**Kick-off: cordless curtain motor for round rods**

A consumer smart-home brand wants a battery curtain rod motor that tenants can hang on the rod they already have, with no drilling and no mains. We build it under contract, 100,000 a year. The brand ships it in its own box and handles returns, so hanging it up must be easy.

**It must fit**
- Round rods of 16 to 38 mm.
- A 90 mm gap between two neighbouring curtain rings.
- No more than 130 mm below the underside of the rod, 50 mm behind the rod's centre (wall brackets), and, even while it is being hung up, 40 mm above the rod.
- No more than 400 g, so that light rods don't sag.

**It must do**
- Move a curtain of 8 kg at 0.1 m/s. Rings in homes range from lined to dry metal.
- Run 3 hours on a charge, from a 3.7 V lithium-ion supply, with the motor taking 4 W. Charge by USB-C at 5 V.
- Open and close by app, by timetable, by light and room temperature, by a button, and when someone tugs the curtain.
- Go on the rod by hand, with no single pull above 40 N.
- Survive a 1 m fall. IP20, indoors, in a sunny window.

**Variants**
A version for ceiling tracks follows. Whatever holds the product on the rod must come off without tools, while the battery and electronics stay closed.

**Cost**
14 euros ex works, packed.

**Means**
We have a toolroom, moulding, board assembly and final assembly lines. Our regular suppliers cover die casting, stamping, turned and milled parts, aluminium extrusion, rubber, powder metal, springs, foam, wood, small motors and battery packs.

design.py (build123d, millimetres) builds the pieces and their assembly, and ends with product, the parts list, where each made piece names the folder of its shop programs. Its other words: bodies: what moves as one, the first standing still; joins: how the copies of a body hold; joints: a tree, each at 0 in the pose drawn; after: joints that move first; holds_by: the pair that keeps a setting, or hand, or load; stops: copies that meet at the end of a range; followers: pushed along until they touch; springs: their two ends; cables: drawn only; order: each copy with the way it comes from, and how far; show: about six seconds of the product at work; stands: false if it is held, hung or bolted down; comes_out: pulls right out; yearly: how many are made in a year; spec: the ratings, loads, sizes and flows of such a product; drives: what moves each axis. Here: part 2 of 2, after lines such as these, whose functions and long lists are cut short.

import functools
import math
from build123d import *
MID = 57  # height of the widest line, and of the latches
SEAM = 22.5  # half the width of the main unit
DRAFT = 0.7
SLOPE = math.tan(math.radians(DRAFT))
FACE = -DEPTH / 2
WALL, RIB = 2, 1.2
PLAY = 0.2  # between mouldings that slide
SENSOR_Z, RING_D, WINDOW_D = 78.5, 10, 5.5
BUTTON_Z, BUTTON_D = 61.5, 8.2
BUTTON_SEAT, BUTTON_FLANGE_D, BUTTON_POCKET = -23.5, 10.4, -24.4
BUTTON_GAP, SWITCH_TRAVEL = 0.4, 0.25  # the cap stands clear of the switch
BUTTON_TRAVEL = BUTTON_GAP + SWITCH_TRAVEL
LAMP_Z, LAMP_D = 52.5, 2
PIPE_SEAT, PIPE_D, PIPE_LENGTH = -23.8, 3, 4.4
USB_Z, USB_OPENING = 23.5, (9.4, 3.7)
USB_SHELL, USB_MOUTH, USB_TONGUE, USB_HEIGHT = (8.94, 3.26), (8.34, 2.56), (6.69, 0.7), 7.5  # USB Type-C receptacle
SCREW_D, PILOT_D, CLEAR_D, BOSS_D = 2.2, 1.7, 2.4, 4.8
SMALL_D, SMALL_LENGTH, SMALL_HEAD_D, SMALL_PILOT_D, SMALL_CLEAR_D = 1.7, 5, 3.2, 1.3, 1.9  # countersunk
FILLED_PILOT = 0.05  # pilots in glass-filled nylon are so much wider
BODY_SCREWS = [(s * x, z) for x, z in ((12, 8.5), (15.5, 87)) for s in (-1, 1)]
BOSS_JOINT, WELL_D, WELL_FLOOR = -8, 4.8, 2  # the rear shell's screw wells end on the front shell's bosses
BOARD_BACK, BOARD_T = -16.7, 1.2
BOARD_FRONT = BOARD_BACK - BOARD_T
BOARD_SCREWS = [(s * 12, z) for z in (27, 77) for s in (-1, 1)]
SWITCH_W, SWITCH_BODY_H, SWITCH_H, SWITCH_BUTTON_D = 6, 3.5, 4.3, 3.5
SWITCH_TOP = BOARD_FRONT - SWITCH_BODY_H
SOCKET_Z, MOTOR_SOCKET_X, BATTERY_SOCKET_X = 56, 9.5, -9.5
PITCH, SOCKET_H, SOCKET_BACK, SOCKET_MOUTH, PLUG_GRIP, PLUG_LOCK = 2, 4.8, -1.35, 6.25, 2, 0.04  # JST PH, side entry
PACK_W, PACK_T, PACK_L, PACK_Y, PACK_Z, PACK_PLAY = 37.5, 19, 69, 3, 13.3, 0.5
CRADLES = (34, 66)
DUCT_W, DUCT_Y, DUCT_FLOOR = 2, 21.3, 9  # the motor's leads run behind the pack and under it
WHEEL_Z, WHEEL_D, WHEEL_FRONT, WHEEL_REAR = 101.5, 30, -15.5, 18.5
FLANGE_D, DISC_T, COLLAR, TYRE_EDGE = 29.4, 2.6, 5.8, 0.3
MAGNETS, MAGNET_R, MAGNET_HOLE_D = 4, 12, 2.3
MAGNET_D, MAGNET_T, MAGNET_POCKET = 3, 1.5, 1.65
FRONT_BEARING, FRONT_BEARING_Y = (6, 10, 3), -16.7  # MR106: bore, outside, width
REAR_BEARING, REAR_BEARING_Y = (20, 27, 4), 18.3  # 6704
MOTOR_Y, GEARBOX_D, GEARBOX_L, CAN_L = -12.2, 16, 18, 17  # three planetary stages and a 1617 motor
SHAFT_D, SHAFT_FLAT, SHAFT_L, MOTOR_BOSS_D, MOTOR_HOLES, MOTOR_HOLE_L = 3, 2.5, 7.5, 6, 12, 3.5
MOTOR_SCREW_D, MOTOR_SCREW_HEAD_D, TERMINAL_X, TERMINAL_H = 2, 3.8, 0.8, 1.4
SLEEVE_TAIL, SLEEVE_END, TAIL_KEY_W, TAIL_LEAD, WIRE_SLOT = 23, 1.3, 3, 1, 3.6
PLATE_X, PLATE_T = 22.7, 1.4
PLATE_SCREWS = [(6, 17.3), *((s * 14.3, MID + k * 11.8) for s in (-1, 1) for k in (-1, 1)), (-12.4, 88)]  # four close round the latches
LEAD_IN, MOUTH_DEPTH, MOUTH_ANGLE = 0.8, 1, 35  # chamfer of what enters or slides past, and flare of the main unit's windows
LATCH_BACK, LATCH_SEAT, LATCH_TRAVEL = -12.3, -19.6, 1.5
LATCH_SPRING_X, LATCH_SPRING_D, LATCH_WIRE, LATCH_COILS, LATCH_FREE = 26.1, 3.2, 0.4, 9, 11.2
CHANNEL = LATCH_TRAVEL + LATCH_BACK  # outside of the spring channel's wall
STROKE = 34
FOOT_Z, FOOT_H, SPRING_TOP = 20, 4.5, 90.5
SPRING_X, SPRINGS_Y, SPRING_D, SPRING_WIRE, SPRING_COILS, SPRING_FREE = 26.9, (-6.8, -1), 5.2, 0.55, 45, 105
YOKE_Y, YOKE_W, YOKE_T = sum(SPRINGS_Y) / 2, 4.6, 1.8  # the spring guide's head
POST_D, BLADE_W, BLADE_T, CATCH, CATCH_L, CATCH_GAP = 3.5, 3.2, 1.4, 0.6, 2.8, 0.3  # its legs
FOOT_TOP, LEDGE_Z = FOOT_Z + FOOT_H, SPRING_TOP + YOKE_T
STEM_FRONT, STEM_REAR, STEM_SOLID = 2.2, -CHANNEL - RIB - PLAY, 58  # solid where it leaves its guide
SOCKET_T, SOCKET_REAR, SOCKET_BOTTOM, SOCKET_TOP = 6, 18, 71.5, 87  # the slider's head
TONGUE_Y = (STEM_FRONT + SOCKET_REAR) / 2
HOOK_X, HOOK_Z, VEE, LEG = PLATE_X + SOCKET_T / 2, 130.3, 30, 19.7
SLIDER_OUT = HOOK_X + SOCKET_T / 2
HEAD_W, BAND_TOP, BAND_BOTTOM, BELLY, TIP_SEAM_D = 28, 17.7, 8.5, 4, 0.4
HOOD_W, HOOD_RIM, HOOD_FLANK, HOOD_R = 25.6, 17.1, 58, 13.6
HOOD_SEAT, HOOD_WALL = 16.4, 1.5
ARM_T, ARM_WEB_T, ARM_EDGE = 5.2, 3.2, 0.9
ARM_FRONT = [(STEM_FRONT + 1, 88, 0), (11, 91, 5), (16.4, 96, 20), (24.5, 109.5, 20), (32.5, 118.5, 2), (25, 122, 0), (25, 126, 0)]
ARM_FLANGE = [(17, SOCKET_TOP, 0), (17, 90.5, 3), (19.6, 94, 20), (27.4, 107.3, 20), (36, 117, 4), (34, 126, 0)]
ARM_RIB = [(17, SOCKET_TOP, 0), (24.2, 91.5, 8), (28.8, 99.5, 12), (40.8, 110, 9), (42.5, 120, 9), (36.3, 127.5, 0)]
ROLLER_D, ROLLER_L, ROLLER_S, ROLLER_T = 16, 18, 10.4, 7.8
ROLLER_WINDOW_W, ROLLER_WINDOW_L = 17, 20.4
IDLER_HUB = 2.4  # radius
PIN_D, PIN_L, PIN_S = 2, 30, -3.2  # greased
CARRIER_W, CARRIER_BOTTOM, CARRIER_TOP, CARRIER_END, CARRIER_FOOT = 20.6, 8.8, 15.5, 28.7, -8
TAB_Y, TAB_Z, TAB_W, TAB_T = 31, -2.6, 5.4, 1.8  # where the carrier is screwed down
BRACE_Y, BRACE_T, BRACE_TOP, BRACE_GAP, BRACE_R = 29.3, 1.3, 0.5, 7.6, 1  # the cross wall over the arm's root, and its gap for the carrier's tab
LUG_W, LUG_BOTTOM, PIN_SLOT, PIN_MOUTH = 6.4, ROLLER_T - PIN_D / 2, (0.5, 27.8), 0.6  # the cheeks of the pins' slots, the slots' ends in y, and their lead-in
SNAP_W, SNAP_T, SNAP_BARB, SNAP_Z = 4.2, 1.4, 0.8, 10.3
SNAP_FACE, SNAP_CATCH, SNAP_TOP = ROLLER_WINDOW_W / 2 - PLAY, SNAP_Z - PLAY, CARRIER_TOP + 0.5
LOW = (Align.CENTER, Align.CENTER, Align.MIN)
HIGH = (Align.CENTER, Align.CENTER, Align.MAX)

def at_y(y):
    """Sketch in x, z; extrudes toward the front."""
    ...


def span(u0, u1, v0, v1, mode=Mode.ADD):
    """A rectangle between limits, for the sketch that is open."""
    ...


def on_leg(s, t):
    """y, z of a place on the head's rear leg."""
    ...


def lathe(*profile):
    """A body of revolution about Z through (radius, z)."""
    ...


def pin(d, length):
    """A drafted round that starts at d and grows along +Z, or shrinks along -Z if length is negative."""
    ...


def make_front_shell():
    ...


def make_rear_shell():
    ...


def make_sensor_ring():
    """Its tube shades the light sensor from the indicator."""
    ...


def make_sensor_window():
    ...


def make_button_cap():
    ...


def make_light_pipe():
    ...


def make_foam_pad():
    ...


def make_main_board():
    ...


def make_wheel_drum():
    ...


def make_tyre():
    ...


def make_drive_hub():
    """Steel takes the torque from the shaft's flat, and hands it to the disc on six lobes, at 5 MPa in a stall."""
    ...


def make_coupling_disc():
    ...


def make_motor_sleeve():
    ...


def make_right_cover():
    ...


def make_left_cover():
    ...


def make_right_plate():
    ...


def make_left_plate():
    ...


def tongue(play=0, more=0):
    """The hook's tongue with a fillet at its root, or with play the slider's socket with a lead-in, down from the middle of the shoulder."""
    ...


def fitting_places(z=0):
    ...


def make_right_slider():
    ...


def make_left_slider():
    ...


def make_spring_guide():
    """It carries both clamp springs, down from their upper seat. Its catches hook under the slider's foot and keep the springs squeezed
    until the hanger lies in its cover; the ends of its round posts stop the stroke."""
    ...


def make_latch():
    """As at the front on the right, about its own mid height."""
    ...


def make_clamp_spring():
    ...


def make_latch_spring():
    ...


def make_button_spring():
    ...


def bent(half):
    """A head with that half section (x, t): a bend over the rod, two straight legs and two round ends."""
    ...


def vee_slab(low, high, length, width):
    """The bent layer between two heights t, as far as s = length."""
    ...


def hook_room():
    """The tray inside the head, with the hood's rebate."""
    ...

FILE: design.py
def roller_windows():
    """The openings in the head's floor."""
    with BuildPart() as windows:
        with BuildSketch(Plane.YZ):
            Polygon((1.7, -2), on_leg(ROLLER_WINDOW_L, 0), on_leg(ROLLER_WINDOW_L, BAND_BOTTOM + 1), (1.5, 10), align=None)
            mirror(about=Plane.YZ)
        extrude(amount=ROLLER_WINDOW_W / 2, both=True)
    return windows.part


def arm_layer(rear, thickness):
    """A flat layer of the arm, with rounded edges, from its front to that rear edge."""
    corners = [(y, z - HOOK_Z, radius) for y, z, radius in [(STEM_FRONT + 1, SOCKET_TOP, 0), *rear, *ARM_FRONT[::-1]]]
    with BuildPart() as layer:
        with BuildSketch(Plane.YZ) as outline:
            Polygon(*[corner[:2] for corner in corners], align=None)
            for y, z, radius in corners:
                if radius:
                    fillet(outline.vertices().sort_by_distance((y, z))[0], radius)
        extrude(amount=thickness / 2, both=True)
        fillet([edge for face in layer.faces().filter_by(Axis.X) for edge in face.edges() if edge.center().Z > SOCKET_TOP - HOOK_Z + 0.1], ARM_EDGE)
    return layer.part


def hook_arm():
    """The cranked arm, of T section, with the tongue for the slider."""
    with BuildPart() as arm:
        add([arm_layer(ARM_FLANGE, ARM_T), arm_layer(ARM_RIB, ARM_WEB_T)])
        with Locations((0, TONGUE_Y, SOCKET_TOP - HOOK_Z)):
            add(tongue(more=0.5))
        with Locations(Plane.YZ), Locations(*fitting_places(HOOK_Z)):
            Cylinder((SMALL_PILOT_D + FILLED_PILOT) / 2, ARM_T, mode=Mode.SUBTRACT)
    return arm.part


def hook_brace():
    """A wall across the rear end of the tray, which hands the arm's moment to the head's sides."""
    with BuildPart() as brace:
        with BuildSketch(Plane.XY.offset(BRACE_TOP)):
            span(-HEAD_W / 2, HEAD_W / 2, BRACE_Y, BRACE_Y + BRACE_T)
        extrude(amount=-12, taper=-DRAFT)
        with BuildSketch(at_y(BRACE_Y)) as gap:
            Polygon(*[(s * x, z) for s in (1, -1) for x, z in ((BRACE_GAP / 2, TAB_Z), (BRACE_GAP / 2 + LEAD_IN, BRACE_TOP))[::s]], align=None)
            fillet(gap.vertices().group_by(Axis.Y)[0], BRACE_R)
        extrude(amount=2 * BRACE_T, both=True, mode=Mode.SUBTRACT)
    return brace.part


def make_hook():
    side, under_pin, rest = HEAD_W / 2, ROLLER_T - PIN_D / 2 - 0.15, 30
    with BuildSketch() as half:
        with BuildLine():
            Polyline((9, BELLY + 0.3), (0, BELLY), (0, BAND_TOP), (side, BAND_TOP), (side, BAND_BOTTOM), (side - 1.2, BAND_BOTTOM - 0.3))
            RadiusArc((side - 1.2, BAND_BOTTOM - 0.3), (9, BELLY + 0.3), 4.5)
        make_face()
        fillet(half.vertices().sort_by_distance((side, BAND_TOP))[0], 0.6)
    with BuildPart() as inside:  # rests under the pins' ends, the carrier's bosses and the brace
        with BuildSketch(Plane.YZ):
            Polygon(on_leg(ROLLER_WINDOW_L - 1, BELLY + 1), on_leg(rest, BELLY + 1), on_leg(rest, under_pin), on_leg(ROLLER_WINDOW_L - 1, under_pin), align=None)
            span(0, 2, BELLY + 1, under_pin + 0.15)
            mirror(about=Plane.YZ)
        extrude(amount=RIB / 2, both=True)
        with Locations(*[Plane((0, s * TAB_Y, TAB_Z), z_dir=(0, 0, -1)) for s in (-1, 1)]):
            add(pin(BOSS_D - 0.3, 9))
        add(hook_brace())
        add(hook_room(), mode=Mode.INTERSECT)
    with BuildPart() as room:
        add(hook_room())
        add(inside.part, mode=Mode.SUBTRACT)
    with BuildPart() as hook:
        add(bent(half.sketch))
        add(hook_arm())
        with Locations(Location((0, 0, 0), (VEE, 0, 0))), Locations((0, TIP_SEAM_D / 4 - LEG - side, BAND_BOTTOM + 0.2)):
            Cylinder(TIP_SEAM_D / 2, BAND_TOP - BAND_BOTTOM - 1, align=LOW)  # the seam down the tip
        add(room.part, mode=Mode.SUBTRACT)
        add(roller_windows(), mode=Mode.SUBTRACT)
        with Locations(*[(0, s * TAB_Y, TAB_Z) for s in (-1, 1)]):
            Cylinder((PILOT_D + FILLED_PILOT) / 2, 5.3, align=HIGH, mode=Mode.SUBTRACT)
    return hook.part


def carrier_windows():
    """The openings for the two rollers; the inner wall stands square to the pin."""
    with BuildPart() as windows:
        with BuildSketch(Plane.XY.offset(CARRIER_TOP + 1)) as outline:
            span(-ROLLER_WINDOW_W / 2 + 0.2, ROLLER_WINDOW_W / 2 - 0.2, 0, CARRIER_END - 3.6)
            fillet(outline.vertices().group_by(Axis.Y)[-1], 3.5)
        extrude(amount=-26, taper=-DRAFT)
        split(bisect_by=Plane((0, *on_leg(ROLLER_S - ROLLER_L / 2 - 0.7, 0)), z_dir=leg_way(1)))
        mirror(about=Plane.XZ)
    return windows.part


def carrier_pockets():
    """They core out the two bridges."""
    with BuildPart() as pockets:
        with BuildSketch(Plane.XY.offset(CARRIER_TOP + 1)):
            with GridLocations(0, 10, 1, 2):
                RectangleRounded(ROLLER_WINDOW_W - 0.4, 2.2, 0.5)
        extrude(amount=-4.5, taper=DRAFT)
    return pockets.part


def make_roller_carrier():
    """It takes the rod's load from the pins, which lie in slots on its underside. It is loaded lying on its back."""
    half = PIN_D / 2 + 0.08
    with BuildPart() as slots:
        with BuildSketch(Plane((0, 0, 0), x_dir=(-1, 0, 0), z_dir=leg_way(1))):
            with Locations((0, ROLLER_T)):
                Circle(half)
            Polygon(*[(s * x, t) for s in (1, -1) for x, t in ((half + PIN_MOUTH, 4), (half + PIN_MOUTH, LUG_BOTTOM), (half, LUG_BOTTOM + PIN_MOUTH), (half, ROLLER_T))[::s]], align=None)
        extrude(amount=PIN_L, both=True)
        with Locations((0, sum(PIN_SLOT) / 2, 0)):
            Box(LUG_W, PIN_SLOT[1] - PIN_SLOT[0], 2 * PIN_L, mode=Mode.INTERSECT)
        mirror(about=Plane.XZ)
    with BuildPart() as carrier:
        add([vee_slab(CARRIER_BOTTOM, CARRIER_TOP, 32, CARRIER_W + 1), vee_slab(LUG_BOTTOM, CARRIER_BOTTOM + 0.5, 32, LUG_W)])
        with BuildSketch(Plane.XY.offset(CARRIER_TOP + 1)):
            RectangleRounded(CARRIER_W + 0.3, 2 * CARRIER_END + 0.3, 5)
        extrude(amount=CARRIER_FOOT - CARRIER_TOP - 1, taper=DRAFT, mode=Mode.INTERSECT)
        add([carrier_windows(), slots.part], mode=Mode.SUBTRACT)
        with BuildSketch(Plane.XY.offset(TAB_Z)):
            for s in (-1, 1):
                span(-TAB_W / 2, TAB_W / 2, s * (CARRIER_END - 0.4), s * TAB_Y)
                with Locations((0, s * TAB_Y)):
                    RectangleRounded(TAB_W, TAB_W, 1.8)
                    Circle(CLEAR_D / 2, mode=Mode.SUBTRACT)
        extrude(amount=TAB_T)
        add(carrier_pockets(), mode=Mode.SUBTRACT)
        with BuildSketch(Plane.XY.offset(CARRIER_TOP + 1)):  # the hood's legs pass here and catch under the rails
            Rectangle(ROLLER_WINDOW_W - 0.2, SNAP_W + 0.8)
        extrude(amount=-12, taper=-DRAFT, mode=Mode.SUBTRACT)
        with Locations((0, 0, SNAP_Z)):
            Box(CARRIER_W + 2, SNAP_W + 1.2, 6, align=HIGH, mode=Mode.SUBTRACT)
    return carrier.part


def hood_dome(wall, below=0):
    """The hood, solid, one wall inside its skin: straight flanks under a round crown."""
    sin, cos = math.sin(math.radians(HOOD_FLANK)), math.cos(math.radians(HOOD_FLANK))
    centre, radius, side, low = HOOD_RIM + (HOOD_W / 2 * sin - HOOD_R) / cos, HOOD_R - wall, HOOD_W / 2 - wall, HOOD_SEAT - below
    with BuildSketch() as half:
        with BuildLine():
            Polyline((0, centre + radius), (0, low), (side, low), (side, centre + (radius - side * sin) / cos), (radius * sin, centre + radius * cos))
            RadiusArc((0, centre + radius), (radius * sin, centre + radius * cos), radius)
        make_face()
    return bent(half.sketch)


def make_hood():
    face = SNAP_FACE
    with BuildPart() as legs:
        with BuildSketch(Plane.XY.offset(SNAP_CATCH - 2.6)):
            span(face - SNAP_T, face + SNAP_BARB, -SNAP_W / 2, SNAP_W / 2)
        extrude(amount=20, taper=-DRAFT)
        with BuildSketch(Plane.XZ):
            Polygon((face, SNAP_CATCH), (face + 2, SNAP_CATCH), (face + 2, SNAP_TOP), (face, SNAP_TOP), align=None)
            Polygon((face - 0.5, SNAP_CATCH - 2.7), (face + 2, SNAP_CATCH - 2.7), (face + 2, SNAP_CATCH - 0.5), (face + SNAP_BARB + 0.05, SNAP_CATCH - 0.5), align=None)
        extrude(amount=SNAP_W, both=True, mode=Mode.SUBTRACT)
        add(hood_dome(HOOD_WALL / 2, 10), mode=Mode.INTERSECT)
        mirror(about=Plane.YZ)
    with BuildPart() as hood:
        add(hood_dome(0))
        add(hood_dome(HOOD_WALL, 1), mode=Mode.SUBTRACT)
        add(legs.part)
    return hood.part


def make_idler():
    half, rim, hub, bore = ROLLER_L / 2, ROLLER_D / 2, IDLER_HUB, (PIN_D + PLAY) / 2
    run = half * SLOPE
    with BuildPart() as idler:
        with BuildSketch(Plane.XZ):
            Polygon((bore, 0), (rim, 0), (rim - run, half - 0.5), (rim - run - 0.5, half), (rim - 1.4, half), (rim - 1.4 - run, 0.8), (hub + run, 0.8),
                    (hub, half + 0.5), (bore + run, half + 0.5), align=None)
            mirror(about=Plane.XZ)
        revolve(axis=Axis.Z)
    return idler.part




def make_gear_motor():
    end = -GEARBOX_L - CAN_L
    with BuildPart() as motor:
        Cylinder(GEARBOX_D / 2, GEARBOX_L, align=HIGH)
        with Locations((0, 0, end)):
            Cylinder(GEARBOX_D / 2 - 0.1, CAN_L, align=LOW)
        chamfer([edge for z in (0, -1) for edge in motor.edges().group_by(Axis.Z)[z]], 0.3)
        Cylinder(MOTOR_BOSS_D / 2, 1.2, align=LOW)
        with Locations(*[(s * TERMINAL_X, -GEARBOX_D / 2, MOTOR_Y - DUCT_Y) for s in (-1, 1)]):
            Box(0.4, 2 * TERMINAL_H, 1.5)  # terminals, on the rim of the end cap
        with GridLocations(MOTOR_HOLES, 0, 2, 1):
            Cylinder(MOTOR_SCREW_D / 2, MOTOR_HOLE_L, align=HIGH, mode=Mode.SUBTRACT)
        Cylinder(SHAFT_D / 2 + 0.05, 8, mode=Mode.SUBTRACT)
    return motor.part


def make_motor_shaft():
    with BuildPart() as shaft:
        with Locations((0, 0, SHAFT_L)):
            Cylinder(SHAFT_D / 2, SHAFT_L + 4, align=HIGH)
        chamfer(shaft.edges().sort_by(Axis.Z)[-1], 0.3)
        with Locations((0, SHAFT_FLAT, 1.4)):
            Box(SHAFT_D, SHAFT_D, SHAFT_L, align=LOW, mode=Mode.SUBTRACT)
    return shaft.part


def make_inner_ring(bore, outside, width):
    with BuildPart() as ring:
        Cylinder(bore / 2 + 0.17 * (outside - bore), width, align=LOW)
        Cylinder(bore / 2, width, align=LOW, mode=Mode.SUBTRACT)
        chamfer(ring.edges().filter_by(GeomType.CIRCLE).group_by(SortBy.RADIUS)[0], width / 20)
    return ring.part


def make_outer_ring(bore, outside, width):
    with BuildPart() as ring:
        Cylinder(outside / 2, width, align=LOW)
        chamfer(ring.edges().filter_by(GeomType.CIRCLE), width / 20)
        Cylinder(outside / 2 - 0.17 * (outside - bore), width, align=LOW, mode=Mode.SUBTRACT)
        with BuildSketch(Plane.XY.offset(0.3)):  # balls and shields
            Circle(outside / 2 - 0.1)
            Circle(bore / 2 + 0.17 * (outside - bore) + 0.05, mode=Mode.SUBTRACT)
        extrude(amount=width - 0.6)
    return ring.part


def make_rod(d, length, edge):
    """A dowel pin or a disc magnet."""
    with BuildPart() as rod:
        Cylinder(d / 2, length, align=LOW)
        chamfer(rod.edges().filter_by(GeomType.CIRCLE), edge)
    return rod.part


def make_screw(d, length, head, high, point):
    """A cross-recessed screw: with a pan head that high, or countersunk if high is 0."""
    top = [(d / 2, 0), (head / 2, 0), (head / 2, 0.55 * high), (head / 3, high)] if high else [(d / 2, (d - head) / 2), (head / 2, 0)]
    with BuildPart() as screw:
        add(lathe((0, -length), (d / 2 - point / 2, -length), (d / 2, point - length), *top, (0, high)))
        with Locations((0, 0, high)):
            for turn in (0, 90):
                Box(head / 2, d / 5, d / 3, rotation=(0, 0, turn), align=HIGH, mode=Mode.SUBTRACT)
    return screw.part


def make_battery_pack():
    with BuildPart() as pack:
        with BuildSketch():
            SlotOverall(PACK_W, PACK_T)
        extrude(amount=PACK_L)
        fillet(pack.edges().filter_by(Plane.XY), 1)
    return pack.part


def make_usb_shell():
    with BuildPart() as shell:
        with BuildSketch():
            SlotOverall(*USB_SHELL)
            SlotOverall(*USB_MOUTH, mode=Mode.SUBTRACT)
        extrude(amount=USB_HEIGHT)
    return shell.part


def make_usb_tongue():
    with BuildPart() as insert:
        with BuildSketch():
            SlotOverall(*USB_MOUTH)
        extrude(amount=USB_HEIGHT - 6.2)
        Box(*USB_TONGUE, USB_HEIGHT - 1.1, align=LOW)
    return insert.part


def make_switch_body():
    with BuildPart() as body:
        Box(SWITCH_W, SWITCH_W, SWITCH_BODY_H, align=LOW)
        with GridLocations(SWITCH_W + 1.5, 4.5, 2, 2):
            Box(1.5, 0.7, 0.3, align=LOW)
        with Locations((0, 0, SWITCH_BODY_H)):
            Cylinder(SWITCH_BUTTON_D / 2 + 0.1, 0.8 + SWITCH_TRAVEL, align=HIGH, mode=Mode.SUBTRACT)
    return body.part


def make_switch_button():
    with BuildPart() as button:
        with Locations((0, 0, SWITCH_H)):
            Cylinder(SWITCH_BUTTON_D / 2, SWITCH_H - SWITCH_BODY_H + 0.8, align=HIGH)
        chamfer(button.edges().sort_by(Axis.Z)[-1], 0.15)
    return button.part


def plug_nose(ways, play):
    """The part of a plug that enters its socket, with the key."""
    with BuildPart() as nose:
        with Locations((0, SOCKET_MOUTH, SOCKET_H / 2)):
            Box(ways * PITCH + 0.8 + play, 4.8, 3.4 + play, align=(Align.CENTER, Align.MAX, Align.CENTER))
            Box(1.2 + play, 4.8, SOCKET_H / 2, align=(Align.CENTER, Align.MAX, Align.MIN))
    return nose.part


def make_socket(ways):
    with BuildPart() as socket:
        with BuildSketch():
            span(-ways * PITCH / 2 - 0.95, ways * PITCH / 2 + 0.95, SOCKET_BACK, SOCKET_MOUTH)
        extrude(amount=SOCKET_H)
        add(plug_nose(ways, -PLUG_LOCK), mode=Mode.SUBTRACT)
    return socket.part


def make_plug(ways):
    with BuildPart() as plug:
        add(plug_nose(ways, 0))
        with Locations((0, SOCKET_MOUTH, SOCKET_H / 2)):
            Box(ways * PITCH + 1.8, PLUG_GRIP, 4.4, align=(Align.CENTER, Align.MIN, Align.CENTER))
    return plug.part


# ---- Places


def forward(x, y, z):
    """A piece's +Z points to the front, its +Y up."""
    return Location((x, y, z), (90, 0, 0))


def backward(x, y, z):
    """A piece's +Z points to the rear, its +Y up."""
    return Plane((x, y, z), x_dir=(-1, 0, 0), z_dir=(0, 1, 0)).location


def pointing(place, way):
    return Plane(place, z_dir=way).location


def leg_way(end):
    """Down the front (-1) or rear (1) leg of a head."""
    y, z = on_leg(1, 0)
    return 0, end * y, z


def on_pin(side, end, s):
    """A point of an idler's axis."""
    y, z = on_leg(s, ROLLER_T)
    return side * HOOK_X, end * y, HOOK_Z + z


SIDES = (-1, 1)
CORNERS = [(side, end) for side in SIDES for end in SIDES]  # left front, left rear, right front, right rear
LATCH_TURNS = [(0, 180, 0), (0, 0, 180), (0, 0, 0), (180, 0, 0)]
DISC_Y = WHEEL_FRONT + DISC_T
MAGNET_PLACES = [(MAGNET_R * math.sin(a), WHEEL_Z + MAGNET_R * math.cos(a)) for a in (k * math.tau / MAGNETS for k in range(MAGNETS))]

if __name__ == "__main__":
    hook, carrier, hood, idler, latch = make_hook(), make_roller_carrier(), make_hood(), make_idler(), make_latch()
    clamp_spring, spring_guide, latch_spring, pad = make_clamp_spring(), make_spring_guide(), make_latch_spring(), make_foam_pad()
    idler_pin, magnet = make_rod(PIN_D, PIN_L, 0.2), make_rod(MAGNET_D, MAGNET_T, 0.15)
    body_screw, short_screw = (make_screw(SCREW_D, length, 4.2, 1.8, 1.76) for length in (9.5, 6.5))
    small_screw = make_screw(SMALL_D, SMALL_LENGTH, SMALL_HEAD_D, 0, 0.5)
    motor_screw = make_screw(MOTOR_SCREW_D, 4, MOTOR_SCREW_HEAD_D, 0, 0.3)
    assembly = Compound(children=[
        Location() * make_front_shell(),  # Front shell-1
        Location() * make_rear_shell(),  # Rear shell-1
        *[backward(x, BOSS_JOINT + WELL_FLOOR, z) * body_screw for x, z in BODY_SCREWS],  # Body screw
        forward(0, FACE, SENSOR_Z) * make_sensor_ring(),  # Sensor ring-1
        forward(0, FACE, SENSOR_Z) * make_sensor_window(),  # Sensor window-1
        forward(0, FACE, BUTTON_Z) * make_button_cap(),  # Button cap-1
        forward(0, SWITCH_TOP, BUTTON_Z) * make_button_spring(),  # Button spring-1
        forward(0, PIPE_SEAT, LAMP_Z) * make_light_pipe(),  # Light pipe-1
        forward(0, BOARD_BACK, MID) * make_main_board(),  # Main board-1
        *[backward(x, BOARD_BACK, z) * short_screw for x, z in BOARD_SCREWS],  # Board screw
        forward(0, BOARD_FRONT, USB_Z) * make_usb_shell(),  # USB-C socket-1
        forward(0, BOARD_FRONT, USB_Z) * make_usb_tongue(),  # USB-C tongue-1
        forward(0, BOARD_FRONT, BUTTON_Z) * make_switch_body(),  # Tactile switch-1
        forward(0, BOARD_FRONT, BUTTON_Z) * make_switch_button(),  # Switch button-1
        backward(MOTOR_SOCKET_X, BOARD_BACK, SOCKET_Z) * make_socket(2),  # Motor socket-1
        backward(MOTOR_SOCKET_X, BOARD_BACK, SOCKET_Z) * make_plug(2),  # Motor plug-1
        backward(BATTERY_SOCKET_X, BOARD_BACK, SOCKET_Z) * make_socket(3),  # Battery socket-1
        backward(BATTERY_SOCKET_X, BOARD_BACK, SOCKET_Z) * make_plug(3),  # Battery plug-1
        Location((0, PACK_Y, PACK_Z)) * make_battery_pack(),  # Battery pack-1
        *[backward(0, PACK_Y + PACK_T / 2, z) * pad for z in CRADLES],  # Foam pad
        forward(0, SLEEVE_TAIL, WHEEL_Z) * make_motor_sleeve(),  # Motor sleeve-1
        forward(0, MOTOR_Y, WHEEL_Z) * make_gear_motor(),  # Gear motor-1
        forward(0, MOTOR_Y, WHEEL_Z) * make_motor_shaft(),  # Motor shaft-1
        *[forward(s * MOTOR_HOLES / 2, MOTOR_Y - SLEEVE_END + 0.1, WHEEL_Z) * motor_screw for s in SIDES],  # Motor screw
        forward(0, FRONT_BEARING_Y, WHEEL_Z) * make_inner_ring(*FRONT_BEARING),  # Front bearing inner ring-1
        forward(0, FRONT_BEARING_Y, WHEEL_Z) * make_outer_ring(*FRONT_BEARING),  # Front bearing outer ring-1
        forward(0, REAR_BEARING_Y, WHEEL_Z) * make_inner_ring(*REAR_BEARING),  # Rear bearing inner ring-1
        forward(0, REAR_BEARING_Y, WHEEL_Z) * make_outer_ring(*REAR_BEARING),  # Rear bearing outer ring-1
        forward(0, WHEEL_REAR, WHEEL_Z) * make_wheel_drum(),  # Wheel drum-1
        forward(0, WHEEL_REAR - COLLAR, WHEEL_Z) * make_tyre(),  # Tyre-1
        forward(0, DISC_Y, WHEEL_Z) * make_coupling_disc(),  # Coupling disc-1
        forward(0, DISC_Y, WHEEL_Z) * make_drive_hub(),  # Drive hub-1
        *[forward(x, DISC_Y - MAGNET_POCKET + MAGNET_T, z) * magnet for x, z in MAGNET_PLACES],  # Encoder magnet
        Location() * make_left_cover(),  # Left cover-1
        Location() * make_right_cover(),  # Right cover-1
        Location() * make_left_plate(),  # Left plate-1
        Location() * make_right_plate(),  # Right plate-1
        *[pointing((s * (PLATE_X + 0.1), -y, z), (-s, 0, 0)) * small_screw for s in SIDES for y, z in PLATE_SCREWS],  # Plate screw
        *[Location((0, 0, MID), turn) * latch for turn in LATCH_TURNS],  # Latch
        *[pointing((s * LATCH_SPRING_X, -end * LATCH_SEAT, MID), (0, -end, 0)) * latch_spring for s, end in CORNERS],  # Latch spring
        Location() * make_left_slider(),  # Left slider-1
        Location() * make_right_slider(),  # Right slider-1
        *[Location((s * SPRING_X, -y, FOOT_TOP)) * clamp_spring for s in SIDES for y in SPRINGS_Y],  # Clamp spring
        *[Location((s * SPRING_X, -YOKE_Y, SPRING_TOP), (0, 0, 180)) * spring_guide for s in SIDES],  # Spring guide
        *[Location((s * HOOK_X, 0, HOOK_Z), (0, 0, 180)) * hook for s in SIDES],  # Hook
        *[pointing((s * (SLIDER_OUT - 0.1), -y, z), (s, 0, 0)) * small_screw for s in SIDES for y, z in fitting_places()],  # Fitting screw
        *[Location((s * HOOK_X, 0, HOOK_Z)) * carrier for s in SIDES],  # Roller carrier
        *[Location((s * HOOK_X, end * TAB_Y, HOOK_Z + TAB_Z + TAB_T)) * short_screw for s, end in CORNERS],  # Carrier screw
        *[pointing(on_pin(s, end, PIN_S), leg_way(end)) * idler_pin for s, end in CORNERS],  # Idler pin
        *[pointing(on_pin(s, end, ROLLER_S), leg_way(end)) * idler for s, end in CORNERS],  # Idler
        *[Location((s * HOOK_X, 0, HOOK_Z)) * hood for s in SIDES],  # Hood
    ])


def copies(piece, *numbers):
    return [f"{piece}-{n}" for n in numbers]


def moulded(folder, material="PC-ABS", finish="white plastic"):
    return {"folder": folder, "material": material, "finish": finish}


def module(k):
    """The names that belong to the left (0) or right (1) side module."""
    word, pair = ("Left", "Right")[k], (2 * k + 1, 2 * k + 2)
    return dict(name=word.lower(), side=SIDES[k], cover=f"{word} cover-1", plate=f"{word} plate-1", slider=f"{word} slider-1", hook=f"Hook-{k + 1}", hood=f"Hood-{k + 1}",
                carrier=f"Roller carrier-{k + 1}", guide=f"Spring guide-{k + 1}", fitting=copies("Fitting screw", *pair),
                plate_screws=copies("Plate screw", *(k * len(PLATE_SCREWS) + n + 1 for n in range(len(PLATE_SCREWS)))),
                latches=copies("Latch", *pair), latch_springs=copies("Latch spring", *pair), springs=copies("Clamp spring", *pair),
                idlers=copies("Idler", *pair), pins=copies("Idler pin", *pair), carrier_screws=copies("Carrier screw", *pair))


MODULES = [module(0), module(1)]
ENDS = [(0, -1, "front"), (1, 1, "rear")]
FRONT, REAR, UP, DOWN = [0, -1, 0], [0, 1, 0], [0, 0, 1], [0, 0, -1]
MOTOR = "planetary gear motor 16 mm, three steel stages 150:1, brushed coreless motor 16 x 17, 3.7 V 4 W, 64 rpm, 0.2 N m"
SWITCH = "tactile switch 6 x 6 x 4.3, surface mount, 2.6 N"
USB = "USB-C socket, vertical, 16 pins, 7.5 high, 5 V 3 A"
PEAK = 0.3  # newton metres: the gearbox's limit for short times, to which the bridge holds the motor
PUSH = round(PEAK * 2000 / WHEEL_D) - 2  # newtons on one hook, against a bracket, if the tyre grips at that torque
WIRE_D, WIRE_Y, BEND = 0.9, BOARD_BACK + SOCKET_H / 2, 3
PLUG_TOP = SOCKET_Z + SOCKET_MOUTH + PLUG_GRIP


def countersunk(name, d, pitch, length):
    return {"bought": name, "material": "steel", "finish": "zinc steel", "grams": 0.1, "threads": [{"male": True, "d": d, "pitch": pitch, "from": [0, 0, -0.9], "to": [0, 0, -length]}]}


SMALL_SCREW = countersunk(f"countersunk thread-forming screw {SMALL_D} x {SMALL_LENGTH}, cross recess", SMALL_D, -0.64, SMALL_LENGTH)


def module_steps(m):
    """A side module is built aside. The rollers drop into the upturned carrier, and the hook goes over them. The springs are threaded on their guide,
    and the slider squeezes them until the catches hook under its foot. All of it is laid into the cover, with grease on the guides."""
    name, inward = m["name"], [-m["side"], 0, 0]
    return [
        *[{"group": f"{name} {word} idler", "steps": [{"put": [m["idlers"][k]]}, {"put": [m["pins"][k]], "from": leg_way(end), "travel": 30}]} for k, end, word in ENDS],
        {"group": f"{name} head", "steps": [
            {"put": [m["carrier"]]},
            *[{"put": [f"@{name} {word} idler"], "from": DOWN, "travel": 35} for _, _, word in ENDS],
            {"put": [m["hook"]], "from": DOWN, "travel": 35},
            {"put": m["carrier_screws"], "from": UP, "travel": 30},
            {"put": [m["hood"]], "from": UP, "travel": 25}]},
        {"group": f"{name} hanger", "steps": [
            {"put": [m["guide"]]},
            {"put": m["springs"], "path": [[0, CATCH / 2, 0], [0, 0, -80]]},
            {"put": [m["slider"]], "path": [[0, CATCH - 0.05, 0], [0, 0, -10], [0, -20, 0]]},
            {"put": [f"@{name} head"], "from": UP, "travel": 20},
            {"put": m["fitting"], "from": [m["side"], 0, 0], "travel": 15}]},
        *[{"group": f"{name} {word} latch", "steps": [{"put": [m["latches"][k]]}, {"put": [m["latch_springs"][k]], "from": [0, -end, 0], "travel": 12}]} for k, end, word in ENDS],
        {"group": f"{name} module", "steps": [
            {"put": [m["cover"]]},
            {"put": [f"@{name} hanger"], "from": inward, "travel": 30},
            *[{"put": [f"@{name} {word} latch"], "from": inward, "travel": 15} for _, _, word in ENDS],
            {"put": [m["plate"]], "from": inward, "travel": 30},
            {"put": m["plate_screws"], "from": inward, "travel": 30}]},
    ]


def clip_on(m, unit):
    """The main unit is pushed onto a side module, whose latches give way."""
    return [{"put": [f"@{m['name']} module"]},
            {"put": [unit], "from": [-m["side"], 0, 0], "travel": 40, "aside": {m["latches"][k]: [0, -end * LATCH_TRAVEL, 0] for k, end, _ in ENDS}}]


def wire(finish, *points):
    """A lead in the main unit, through (place, direction)."""
    return {"d": WIRE_D, "finish": finish, "through": [["frame", place, way] for place, way in points]}


def motor_lead(s, finish):
    """From a terminal down the rear shell's duct, under the pack and up in front of it to the plug: long enough to plug in with the shells side by side."""
    x, plug_x, under, front = s * WIRE_D / 2, MOTOR_SOCKET_X + s * PITCH / 2, DUCT_FLOOR + WIRE_D, WIRE_Y + 2 * BEND
    return wire(finish, ([s * TERMINAL_X, DUCT_Y, WHEEL_Z - GEARBOX_D / 2 - TERMINAL_H], DOWN), ([x, DUCT_Y, PACK_Z + PACK_L + 5], DOWN), ([x, DUCT_Y, under + 4 * BEND], DOWN),
                ([x, DUCT_Y - 4 * BEND, under], FRONT), ([x, front + BEND + 1, under], FRONT), ([x, front, under + BEND + 1], UP), ([plug_x, front, PLUG_TOP + BEND], UP),
                ([plug_x, WIRE_Y + BEND, PLUG_TOP + 2 * BEND], FRONT), ([plug_x, WIRE_Y, PLUG_TOP + BEND], DOWN), ([plug_x, WIRE_Y, PLUG_TOP], DOWN))


def battery_lead(k, finish):
    """From the protection board at the pack's foot up to the plug, with the same slack."""
    x, face = BATTERY_SOCKET_X + k * PITCH, PACK_Y - PACK_T / 2
    return wire(finish, ([x + 4, face, PACK_Z + BEND], FRONT), ([x + 4, face - BEND, PACK_Z + 2 * BEND + 1], UP), ([x, WIRE_Y + 2 * BEND, PLUG_TOP + BEND], UP),
                ([x, WIRE_Y + BEND, PLUG_TOP + 2 * BEND], FRONT), ([x, WIRE_Y, PLUG_TOP + BEND], DOWN), ([x, WIRE_Y, PLUG_TOP], DOWN))


product = {
    "name": "Battery curtain robot for a round rod",
    "yearly": 100000,
    "pieces": {
        "Front shell": moulded("front_shell"),
        "Rear shell": moulded("rear_shell"),
        "Sensor ring": moulded("sensor_ring", finish="black plastic"),
        "Sensor window": moulded("sensor_window", "PC", "clear"),
        "Button cap": moulded("button_cap"),
        "Light pipe": moulded("light_pipe", "PC", "clear"),
        "Main board": {"folder": "main_board", "material": "FR4", "finish": "green plastic"},
        "Foam pad": {"folder": "foam_pad", "material": "foam", "finish": "black foam"},
        "Motor sleeve": moulded("motor_sleeve", "PA6-GF30", "black plastic"),
        "Wheel drum": moulded("wheel_drum"),
        "Drive hub": {"folder": "drive_hub", "material": "sintered steel", "finish": "steel"},
        "Coupling disc": moulded("coupling_disc"),
        "Tyre": moulded("tyre", "silicone", "#e4e4e2 rubber"),
        "Left cover": moulded("left_cover"),
        "Right cover": moulded("right_cover"),
        "Left plate": moulded("left_plate", "PA6-GF30"),
        "Right plate": moulded("right_plate", "PA6-GF30"),
        "Left slider": moulded("left_slider", "PA6-GF30"),
        "Right slider": moulded("right_slider", "PA6-GF30"),
        "Spring guide": moulded("spring_guide", "acetal (POM)"),
        "Latch": moulded("latch", "acetal (POM)"),
        "Hook": moulded("hook", "PA6-GF30"),
        "Roller carrier": moulded("roller_carrier"),
        "Hood": moulded("hood"),
        "Idler": moulded("idler", "acetal (POM)"),
        "Clamp spring": {"folder": "clamp_spring", "material": "spring steel", "finish": "steel"},
        "Latch spring": {"folder": "latch_spring", "material": "spring steel", "finish": "steel"},
        "Button spring": {"folder": "button_spring", "material": "spring steel", "finish": "steel"},
        "Gear motor": {"bought": MOTOR, "material": "steel", "finish": "zinc steel", "grams": 34,
                       "threads": [{"male": False, "d": 2, "pitch": 0.4, "from": [s * MOTOR_HOLES / 2, 0, 0], "to": [s * MOTOR_HOLES / 2, 0, -MOTOR_HOLE_L]} for s in SIDES]},
        "Motor shaft": {"bought": MOTOR, "material": "steel", "finish": "steel", "grams": 0.7},
        "Front bearing inner ring": {"bought": "ball bearing MR106ZZ 6 x 10 x 3", "material": "steel", "finish": "steel", "grams": 0.25},
        "Front bearing outer ring": {"bought": "ball bearing MR106ZZ 6 x 10 x 3", "material": "steel", "finish": "steel", "grams": 0.5},
        "Rear bearing inner ring": {"bought": "ball bearing 6704ZZ 20 x 27 x 4", "material": "steel", "finish": "steel", "grams": 2.2},
        "Rear bearing outer ring": {"bought": "ball bearing 6704ZZ 20 x 27 x 4", "material": "steel", "finish": "steel", "grams": 3.6},

        "Encoder magnet": {"bought": "MAGNET 3x1.5", "finish": "blackened steel"},  # neodymium, in black epoxy
        "Battery pack": {"bought": "lithium-ion battery pack, two 18650 cells in parallel, 3.7 V 4000 mAh, with protection board and thermistor",
                         "material": "lithium-ion cells in shrink sleeve", "finish": "#2f6fc0 plastic", "grams": 90},
        "USB-C socket": {"bought": USB, "material": "stainless steel", "finish": "steel", "grams": 0.5},
        "USB-C tongue": {"bought": USB, "material": "pa6", "finish": "black plastic", "grams": 0.2},
        "Tactile switch": {"bought": SWITCH, "material": "pa6", "finish": "black plastic", "grams": 0.25},
        "Switch button": {"bought": SWITCH, "material": "pom", "finish": "grey plastic", "grams": 0.03},
        "Motor socket": {"bought": "JST PH header S2B-PH-K, 2 ways, 2 A", "material": "pa6", "finish": "#efe6cf plastic", "grams": 0.2},
        "Motor plug": {"bought": "JST PH plug PHR-2, 2 ways, 2 A", "material": "pa6", "finish": "#efe6cf plastic", "grams": 0.1},
        "Battery socket": {"bought": "JST PH header S3B-PH-K, 3 ways, 2 A", "material": "pa6", "finish": "#efe6cf plastic", "grams": 0.3},
        "Battery plug": {"bought": "JST PH plug PHR-3, 3 ways, 2 A", "material": "pa6", "finish": "#efe6cf plastic", "grams": 0.15},
        "Idler pin": {"bought": "ISO2338 2x30", "finish": "stainless steel"},
        "Body screw": {"bought": "TAPPING 2.2x9.5"},
        "Board screw": {"bought": "TAPPING 2.2x6.5"},
        "Carrier screw": {"bought": "TAPPING 2.2x6.5"},
        "Motor screw": countersunk("countersunk screw ISO 7046 M2 x 4, cross recess", MOTOR_SCREW_D, 0.4, 4),  # precoated with thread lock
        "Plate screw": SMALL_SCREW,
        "Fitting screw": SMALL_SCREW,
    },
    "bodies": {
        "frame": ["Front shell-1", "Rear shell-1"],
        "wheel": ["Wheel drum-1", "Tyre-1", "Coupling disc-1", "Drive hub-1", "Motor shaft-1", "Front bearing inner ring-1", "Rear bearing outer ring-1", *copies("Encoder magnet", 1, 2, 3, 4)],
        "button": ["Button cap-1"],
        "switch": ["Switch button-1"],
        **{f"{m['name']} module": [m["cover"], m["plate"], m["guide"], *m["plate_screws"], *m["springs"], *m["latch_springs"]] for m in MODULES},
        **{f"{m['name']} hook": [m["slider"], m["hook"], *m["fitting"], m["carrier"], m["hood"], *m["pins"], *m["carrier_screws"]] for m in MODULES},
        **{f"{m['name']} {word} idler": [m["idlers"][k]] for m in MODULES for k, _, word in ENDS},
        **{f"{m['name']} {word} latch": [m["latches"][k]] for m in MODULES for k, _, word in ENDS},
    },
    "joins": [
        ["Sensor ring-1", "Front shell-1", "glue"],
        ["Sensor window-1", "Sensor ring-1", "glue"],
        ["Light pipe-1", "Front shell-1", "glue"],
        *[[part, "Main board-1", "solder"] for part in ("USB-C socket-1", "Tactile switch-1", "Motor socket-1", "Battery socket-1")],
        ["USB-C tongue-1", "Main board-1", "solder"],  # it is the contacts in the tongue that are soldered
        *[[f"{word} plug-1", f"{word} socket-1", "press"] for word in ("Motor", "Battery")],  # friction locks, which a hand undoes
        *[[pad, "Battery pack-1", "glue"] for pad in copies("Foam pad", 1, 2)],
        ["Front bearing inner ring-1", "Drive hub-1", "glue"],  # retaining compound; the ring lies against the hub's shoulder
        ["Rear bearing inner ring-1", "Motor sleeve-1", "press"],
        ["Rear bearing outer ring-1", "Wheel drum-1", "press"],
        ["Coupling disc-1", "Drive hub-1", "overmould"],
        ["Coupling disc-1", "Wheel drum-1", "glue"],
        *[[magnet, "Coupling disc-1", "glue"] for magnet in copies("Encoder magnet", 1, 2, 3, 4)],
        ["Tyre-1", "Wheel drum-1", "press"],  # stretched on, keyed by ribs and shut in between collar and disc
        *[[m["hood"], m["carrier"], "snap"] for m in MODULES],
    ],
    "joints": [
        {"name": "wheel", "type": "hinge", "on": "frame", "moves": "wheel", "at": [0, 0, WHEEL_Z], "axis": REAR},
        {"name": "button", "type": "slide", "on": "frame", "moves": "button", "at": [0, FACE, BUTTON_Z], "axis": REAR, "range": [0, BUTTON_TRAVEL]},
        {"name": "switch", "type": "slide", "on": "frame", "moves": "switch", "at": [0, BOARD_FRONT - SWITCH_H, BUTTON_Z], "axis": REAR, "range": [0, SWITCH_TRAVEL]},
        # Both latches hold a module, the front one on the front shell and the rear one on the rear shell
        *[{"name": f"{m['name']} module", "type": "slide", "on": "frame", "moves": f"{m['name']} module", "at": [m["side"] * SEAM, 0, MID], "axis": [m["side"], 0, 0],
           "range": [0, 8], "comes_out": True, "after": {f"{m['name']} {word} latch": LATCH_TRAVEL for _, _, word in ENDS}, "holds_by": [m["latches"][0], "Front shell-1"]} for m in MODULES],
        *[{"name": f"{m['name']} hook", "type": "slide", "on": f"{m['name']} module", "moves": f"{m['name']} hook", "at": [m["side"] * HOOK_X, 0, LEDGE_Z], "axis": UP,
           "range": [0, STROKE]} for m in MODULES],
        *[{"name": f"{m['name']} {word} idler", "type": "hinge", "on": f"{m['name']} hook", "moves": f"{m['name']} {word} idler", "at": on_pin(m["side"], end, ROLLER_S),
           "axis": [end * v for v in leg_way(end)]} for m in MODULES for _, end, word in ENDS],
        *[{"name": f"{m['name']} {word} latch", "type": "slide", "on": f"{m['name']} module", "moves": f"{m['name']} {word} latch",
           "at": [m["side"] * LATCH_SPRING_X, -end * LATCH_SEAT, MID], "axis": [0, -end, 0], "range": [0, LATCH_TRAVEL]} for m in MODULES for _, end, word in ENDS],
    ],
    "stops": [
        {"joint": "button", "at": 0, "between": ["Button cap-1", "Front shell-1"]},
        *[{"joint": f"{m['name']} hook", "at": at, "between": [m["slider"], m[stop]]} for m in MODULES for at, stop in ((0, "cover"), (STROKE, "guide"))],
        *[{"joint": f"{m['name']} {word} latch", "at": at, "between": [m["latches"][k], m["cover"]]} for m in MODULES for k, _, word in ENDS for at in (0, LATCH_TRAVEL)],
    ],
    "followers": [{"joint": "switch", "between": ["Switch button-1", "Button cap-1"], "toward": -1}],
    "springs": [
        {"copy": "Button spring-1", "from": ["frame", [0, SWITCH_TOP, BUTTON_Z]], "to": ["button", [0, BUTTON_POCKET, BUTTON_Z]]},
        *[{"copy": spring, "from": [f"{m['name']} hook", [m["side"] * SPRING_X, -y, FOOT_TOP]], "to": [f"{m['name']} module", [m["side"] * SPRING_X, -y, SPRING_TOP]]}
          for m in MODULES for spring, y in zip(m["springs"], SPRINGS_Y)],
        *[{"copy": m["latch_springs"][k], "from": [f"{m['name']} {word} latch", [m["side"] * LATCH_SPRING_X, -end * LATCH_SEAT, MID]],
           "to": [f"{m['name']} module", [m["side"] * LATCH_SPRING_X, -end * CHANNEL, MID]]} for m in MODULES for k, end, word in ENDS],
    ],
    # 64 rpm on a 30 mm tyre is 0.1 m/s along the rod. 0.2 N m is 13 N at the tread, of which idlers and tyre take 2. The other 11 N slide
    # a curtain of 8 kg on gliding rings (friction 0.14), or of 4.5 kg on dry ones (0.25).
    "drives": [{"joint": "wheel", "by": ["Gear motor-1", "Motor shaft-1"], "rated": 0.2, "peak": PEAK, "speed": 384, "brake": False}],
    # Rails: VBUS, 5 V 1 A from the USB-C socket J1, feeds the 0.8 A charger U2; VBAT, 3.7 V and 2 A at most from the pack by plug BT1, feeds the
    # H-bridge Q1 to Q4 (4 A) and the regulator U3; +3V3, 35 mA, feeds the controller U1, the Bluetooth module A1 and the sensors.
    # Motor: 1.1 A rated, on two AWG 26 leads from plug J3. By the shunt R8, U1 limits it to 1.6 A (0.3 N m) at the start, and takes 1.25 A (0.23 N m)
    # in the run for the end of travel. It has no brake; the bridge shorts it to stop.
    # On the board, with no cables: Hall switches U4 and U5 in front of the wheel's magnets, light sensor, thermistor, watch crystal, indicator and beeper.
    # The button SW1, a stall or a timeout makes U1 open the bridge, which cuts the motor. The pack's third lead is its thermistor, to U2.
    "cables": [motor_lead(1, "red plastic"), motor_lead(-1, "black plastic"), battery_lead(-1, "red plastic"), battery_lead(0, "black plastic"), battery_lead(1, "yellow plastic")],
    "order": [
        {"group": "eye", "steps": [{"put": ["Sensor ring-1"]}, {"put": ["Sensor window-1"], "from": REAR, "travel": 10}]},
        {"group": "board", "steps": [
            {"put": ["Main board-1"]},
            {"put": ["USB-C socket-1", "USB-C tongue-1"], "from": FRONT, "travel": 10},
            {"put": ["Tactile switch-1", "Switch button-1"], "from": FRONT, "travel": 10},
            {"put": ["Motor socket-1", "Battery socket-1"], "from": REAR, "travel": 10}]},
        {"group": "disc", "steps": [
            {"put": ["Drive hub-1"]},
            {"put": ["Coupling disc-1"], "from": FRONT, "travel": 8},  # it is moulded over the hub, not pushed on
            {"put": copies("Encoder magnet", 1, 2, 3, 4), "from": REAR, "travel": 10},
            {"put": ["Front bearing inner ring-1", "Front bearing outer ring-1"], "from": FRONT, "travel": 8}]},
        {"group": "drum", "steps": [{"put": ["Wheel drum-1"]}, {"put": ["Tyre-1"], "from": FRONT, "travel": 30}, {"put": ["@disc"], "from": FRONT, "travel": 10}]},
        {"group": "drive", "steps": [
            {"put": ["Motor sleeve-1"]},
            {"put": ["Gear motor-1", "Motor shaft-1"], "from": REAR, "travel": 45},
            {"put": copies("Motor screw", 1, 2), "from": FRONT, "travel": 15},
            {"put": ["Rear bearing inner ring-1", "Rear bearing outer ring-1"], "from": REAR, "travel": 12},
            {"put": ["@drum"], "from": FRONT, "travel": 40}]},
        {"group": "battery", "steps": [{"put": ["Battery pack-1"]}, {"put": copies("Foam pad", 1, 2), "from": REAR, "travel": 10}]},
        *module_steps(MODULES[0]),
        *module_steps(MODULES[1]),
        # The drive is keyed into the rear shell in plain view, its leads are pressed into the duct, and the pack is laid over them between its shelves.
        {"group": "rear half", "steps": [
            {"put": ["Rear shell-1"]},
            {"put": ["@drive"], "from": FRONT, "travel": 40},
            {"put": ["@battery"], "from": FRONT, "travel": 35}]},
        # Both plugs go in with the halves lying side by side; on closing, only the round front bearing has to find its seat.
        {"group": "front half", "steps": [
            {"put": ["Front shell-1"]},
            {"put": ["@eye"], "from": FRONT, "travel": 10},
            {"put": ["Button cap-1", "Light pipe-1"], "from": REAR, "travel": 35},
            {"put": ["Button spring-1"], "from": REAR, "travel": 35},
            {"put": ["@board"], "from": REAR, "travel": 35},
            {"put": copies("Board screw", 1, 2, 3, 4), "from": REAR, "travel": 30},
            {"put": ["Motor plug-1", "Battery plug-1"], "path": [[0, 0, 6], [0, 45, 0]]}]},
        {"group": "main unit", "steps": [
            {"put": ["@rear half"]},
            {"put": ["@front half"], "from": FRONT, "travel": 40},
            {"put": copies("Body screw", 1, 2, 3, 4), "from": REAR, "travel": 45}]},
        {"group": "left half", "steps": clip_on(MODULES[0], "@main unit")},
        *clip_on(MODULES[1], "@left half"),
    ],
    "show": [
        {"move": {"left hook": STROKE, "right hook": STROKE}, "seconds": 1},
        {"move": {"left hook": 13.4, "right hook": 13.4}, "seconds": 0.6},
        {"move": {"button": BUTTON_TRAVEL}, "seconds": 0.2},
        {"move": {"button": 0}, "seconds": 0.2},
        *[{"move": {"wheel": turn, **{f"{m['name']} {word} idler": -turn * WHEEL_D / ROLLER_D for m in MODULES for _, _, word in ENDS}}, "seconds": 1.9, "steady": True} for turn in (720, 0)],
        {"move": {"left hook": 0, "right hook": 0}, "seconds": 0.6},
    ],
    "stands": False,
    # It lifts no payload: the curtain hangs on its own rings, and the push on them stands as a load on each hook
    "spec": {"grams": 330, "volts": 3.7, "watts": 4, "ip": 20, "run_hours": 3,
             "loads": [{"joint": "wheel", "newton_metres": PEAK},
                       *[{"on": m["hook"], "newtons": PUSH, "way": [-m["side"], 0, 0], "at": [m["side"] * (HOOK_X + HEAD_W / 2), 0, HOOK_Z + BAND_BOTTOM]} for m in MODULES]]},
}
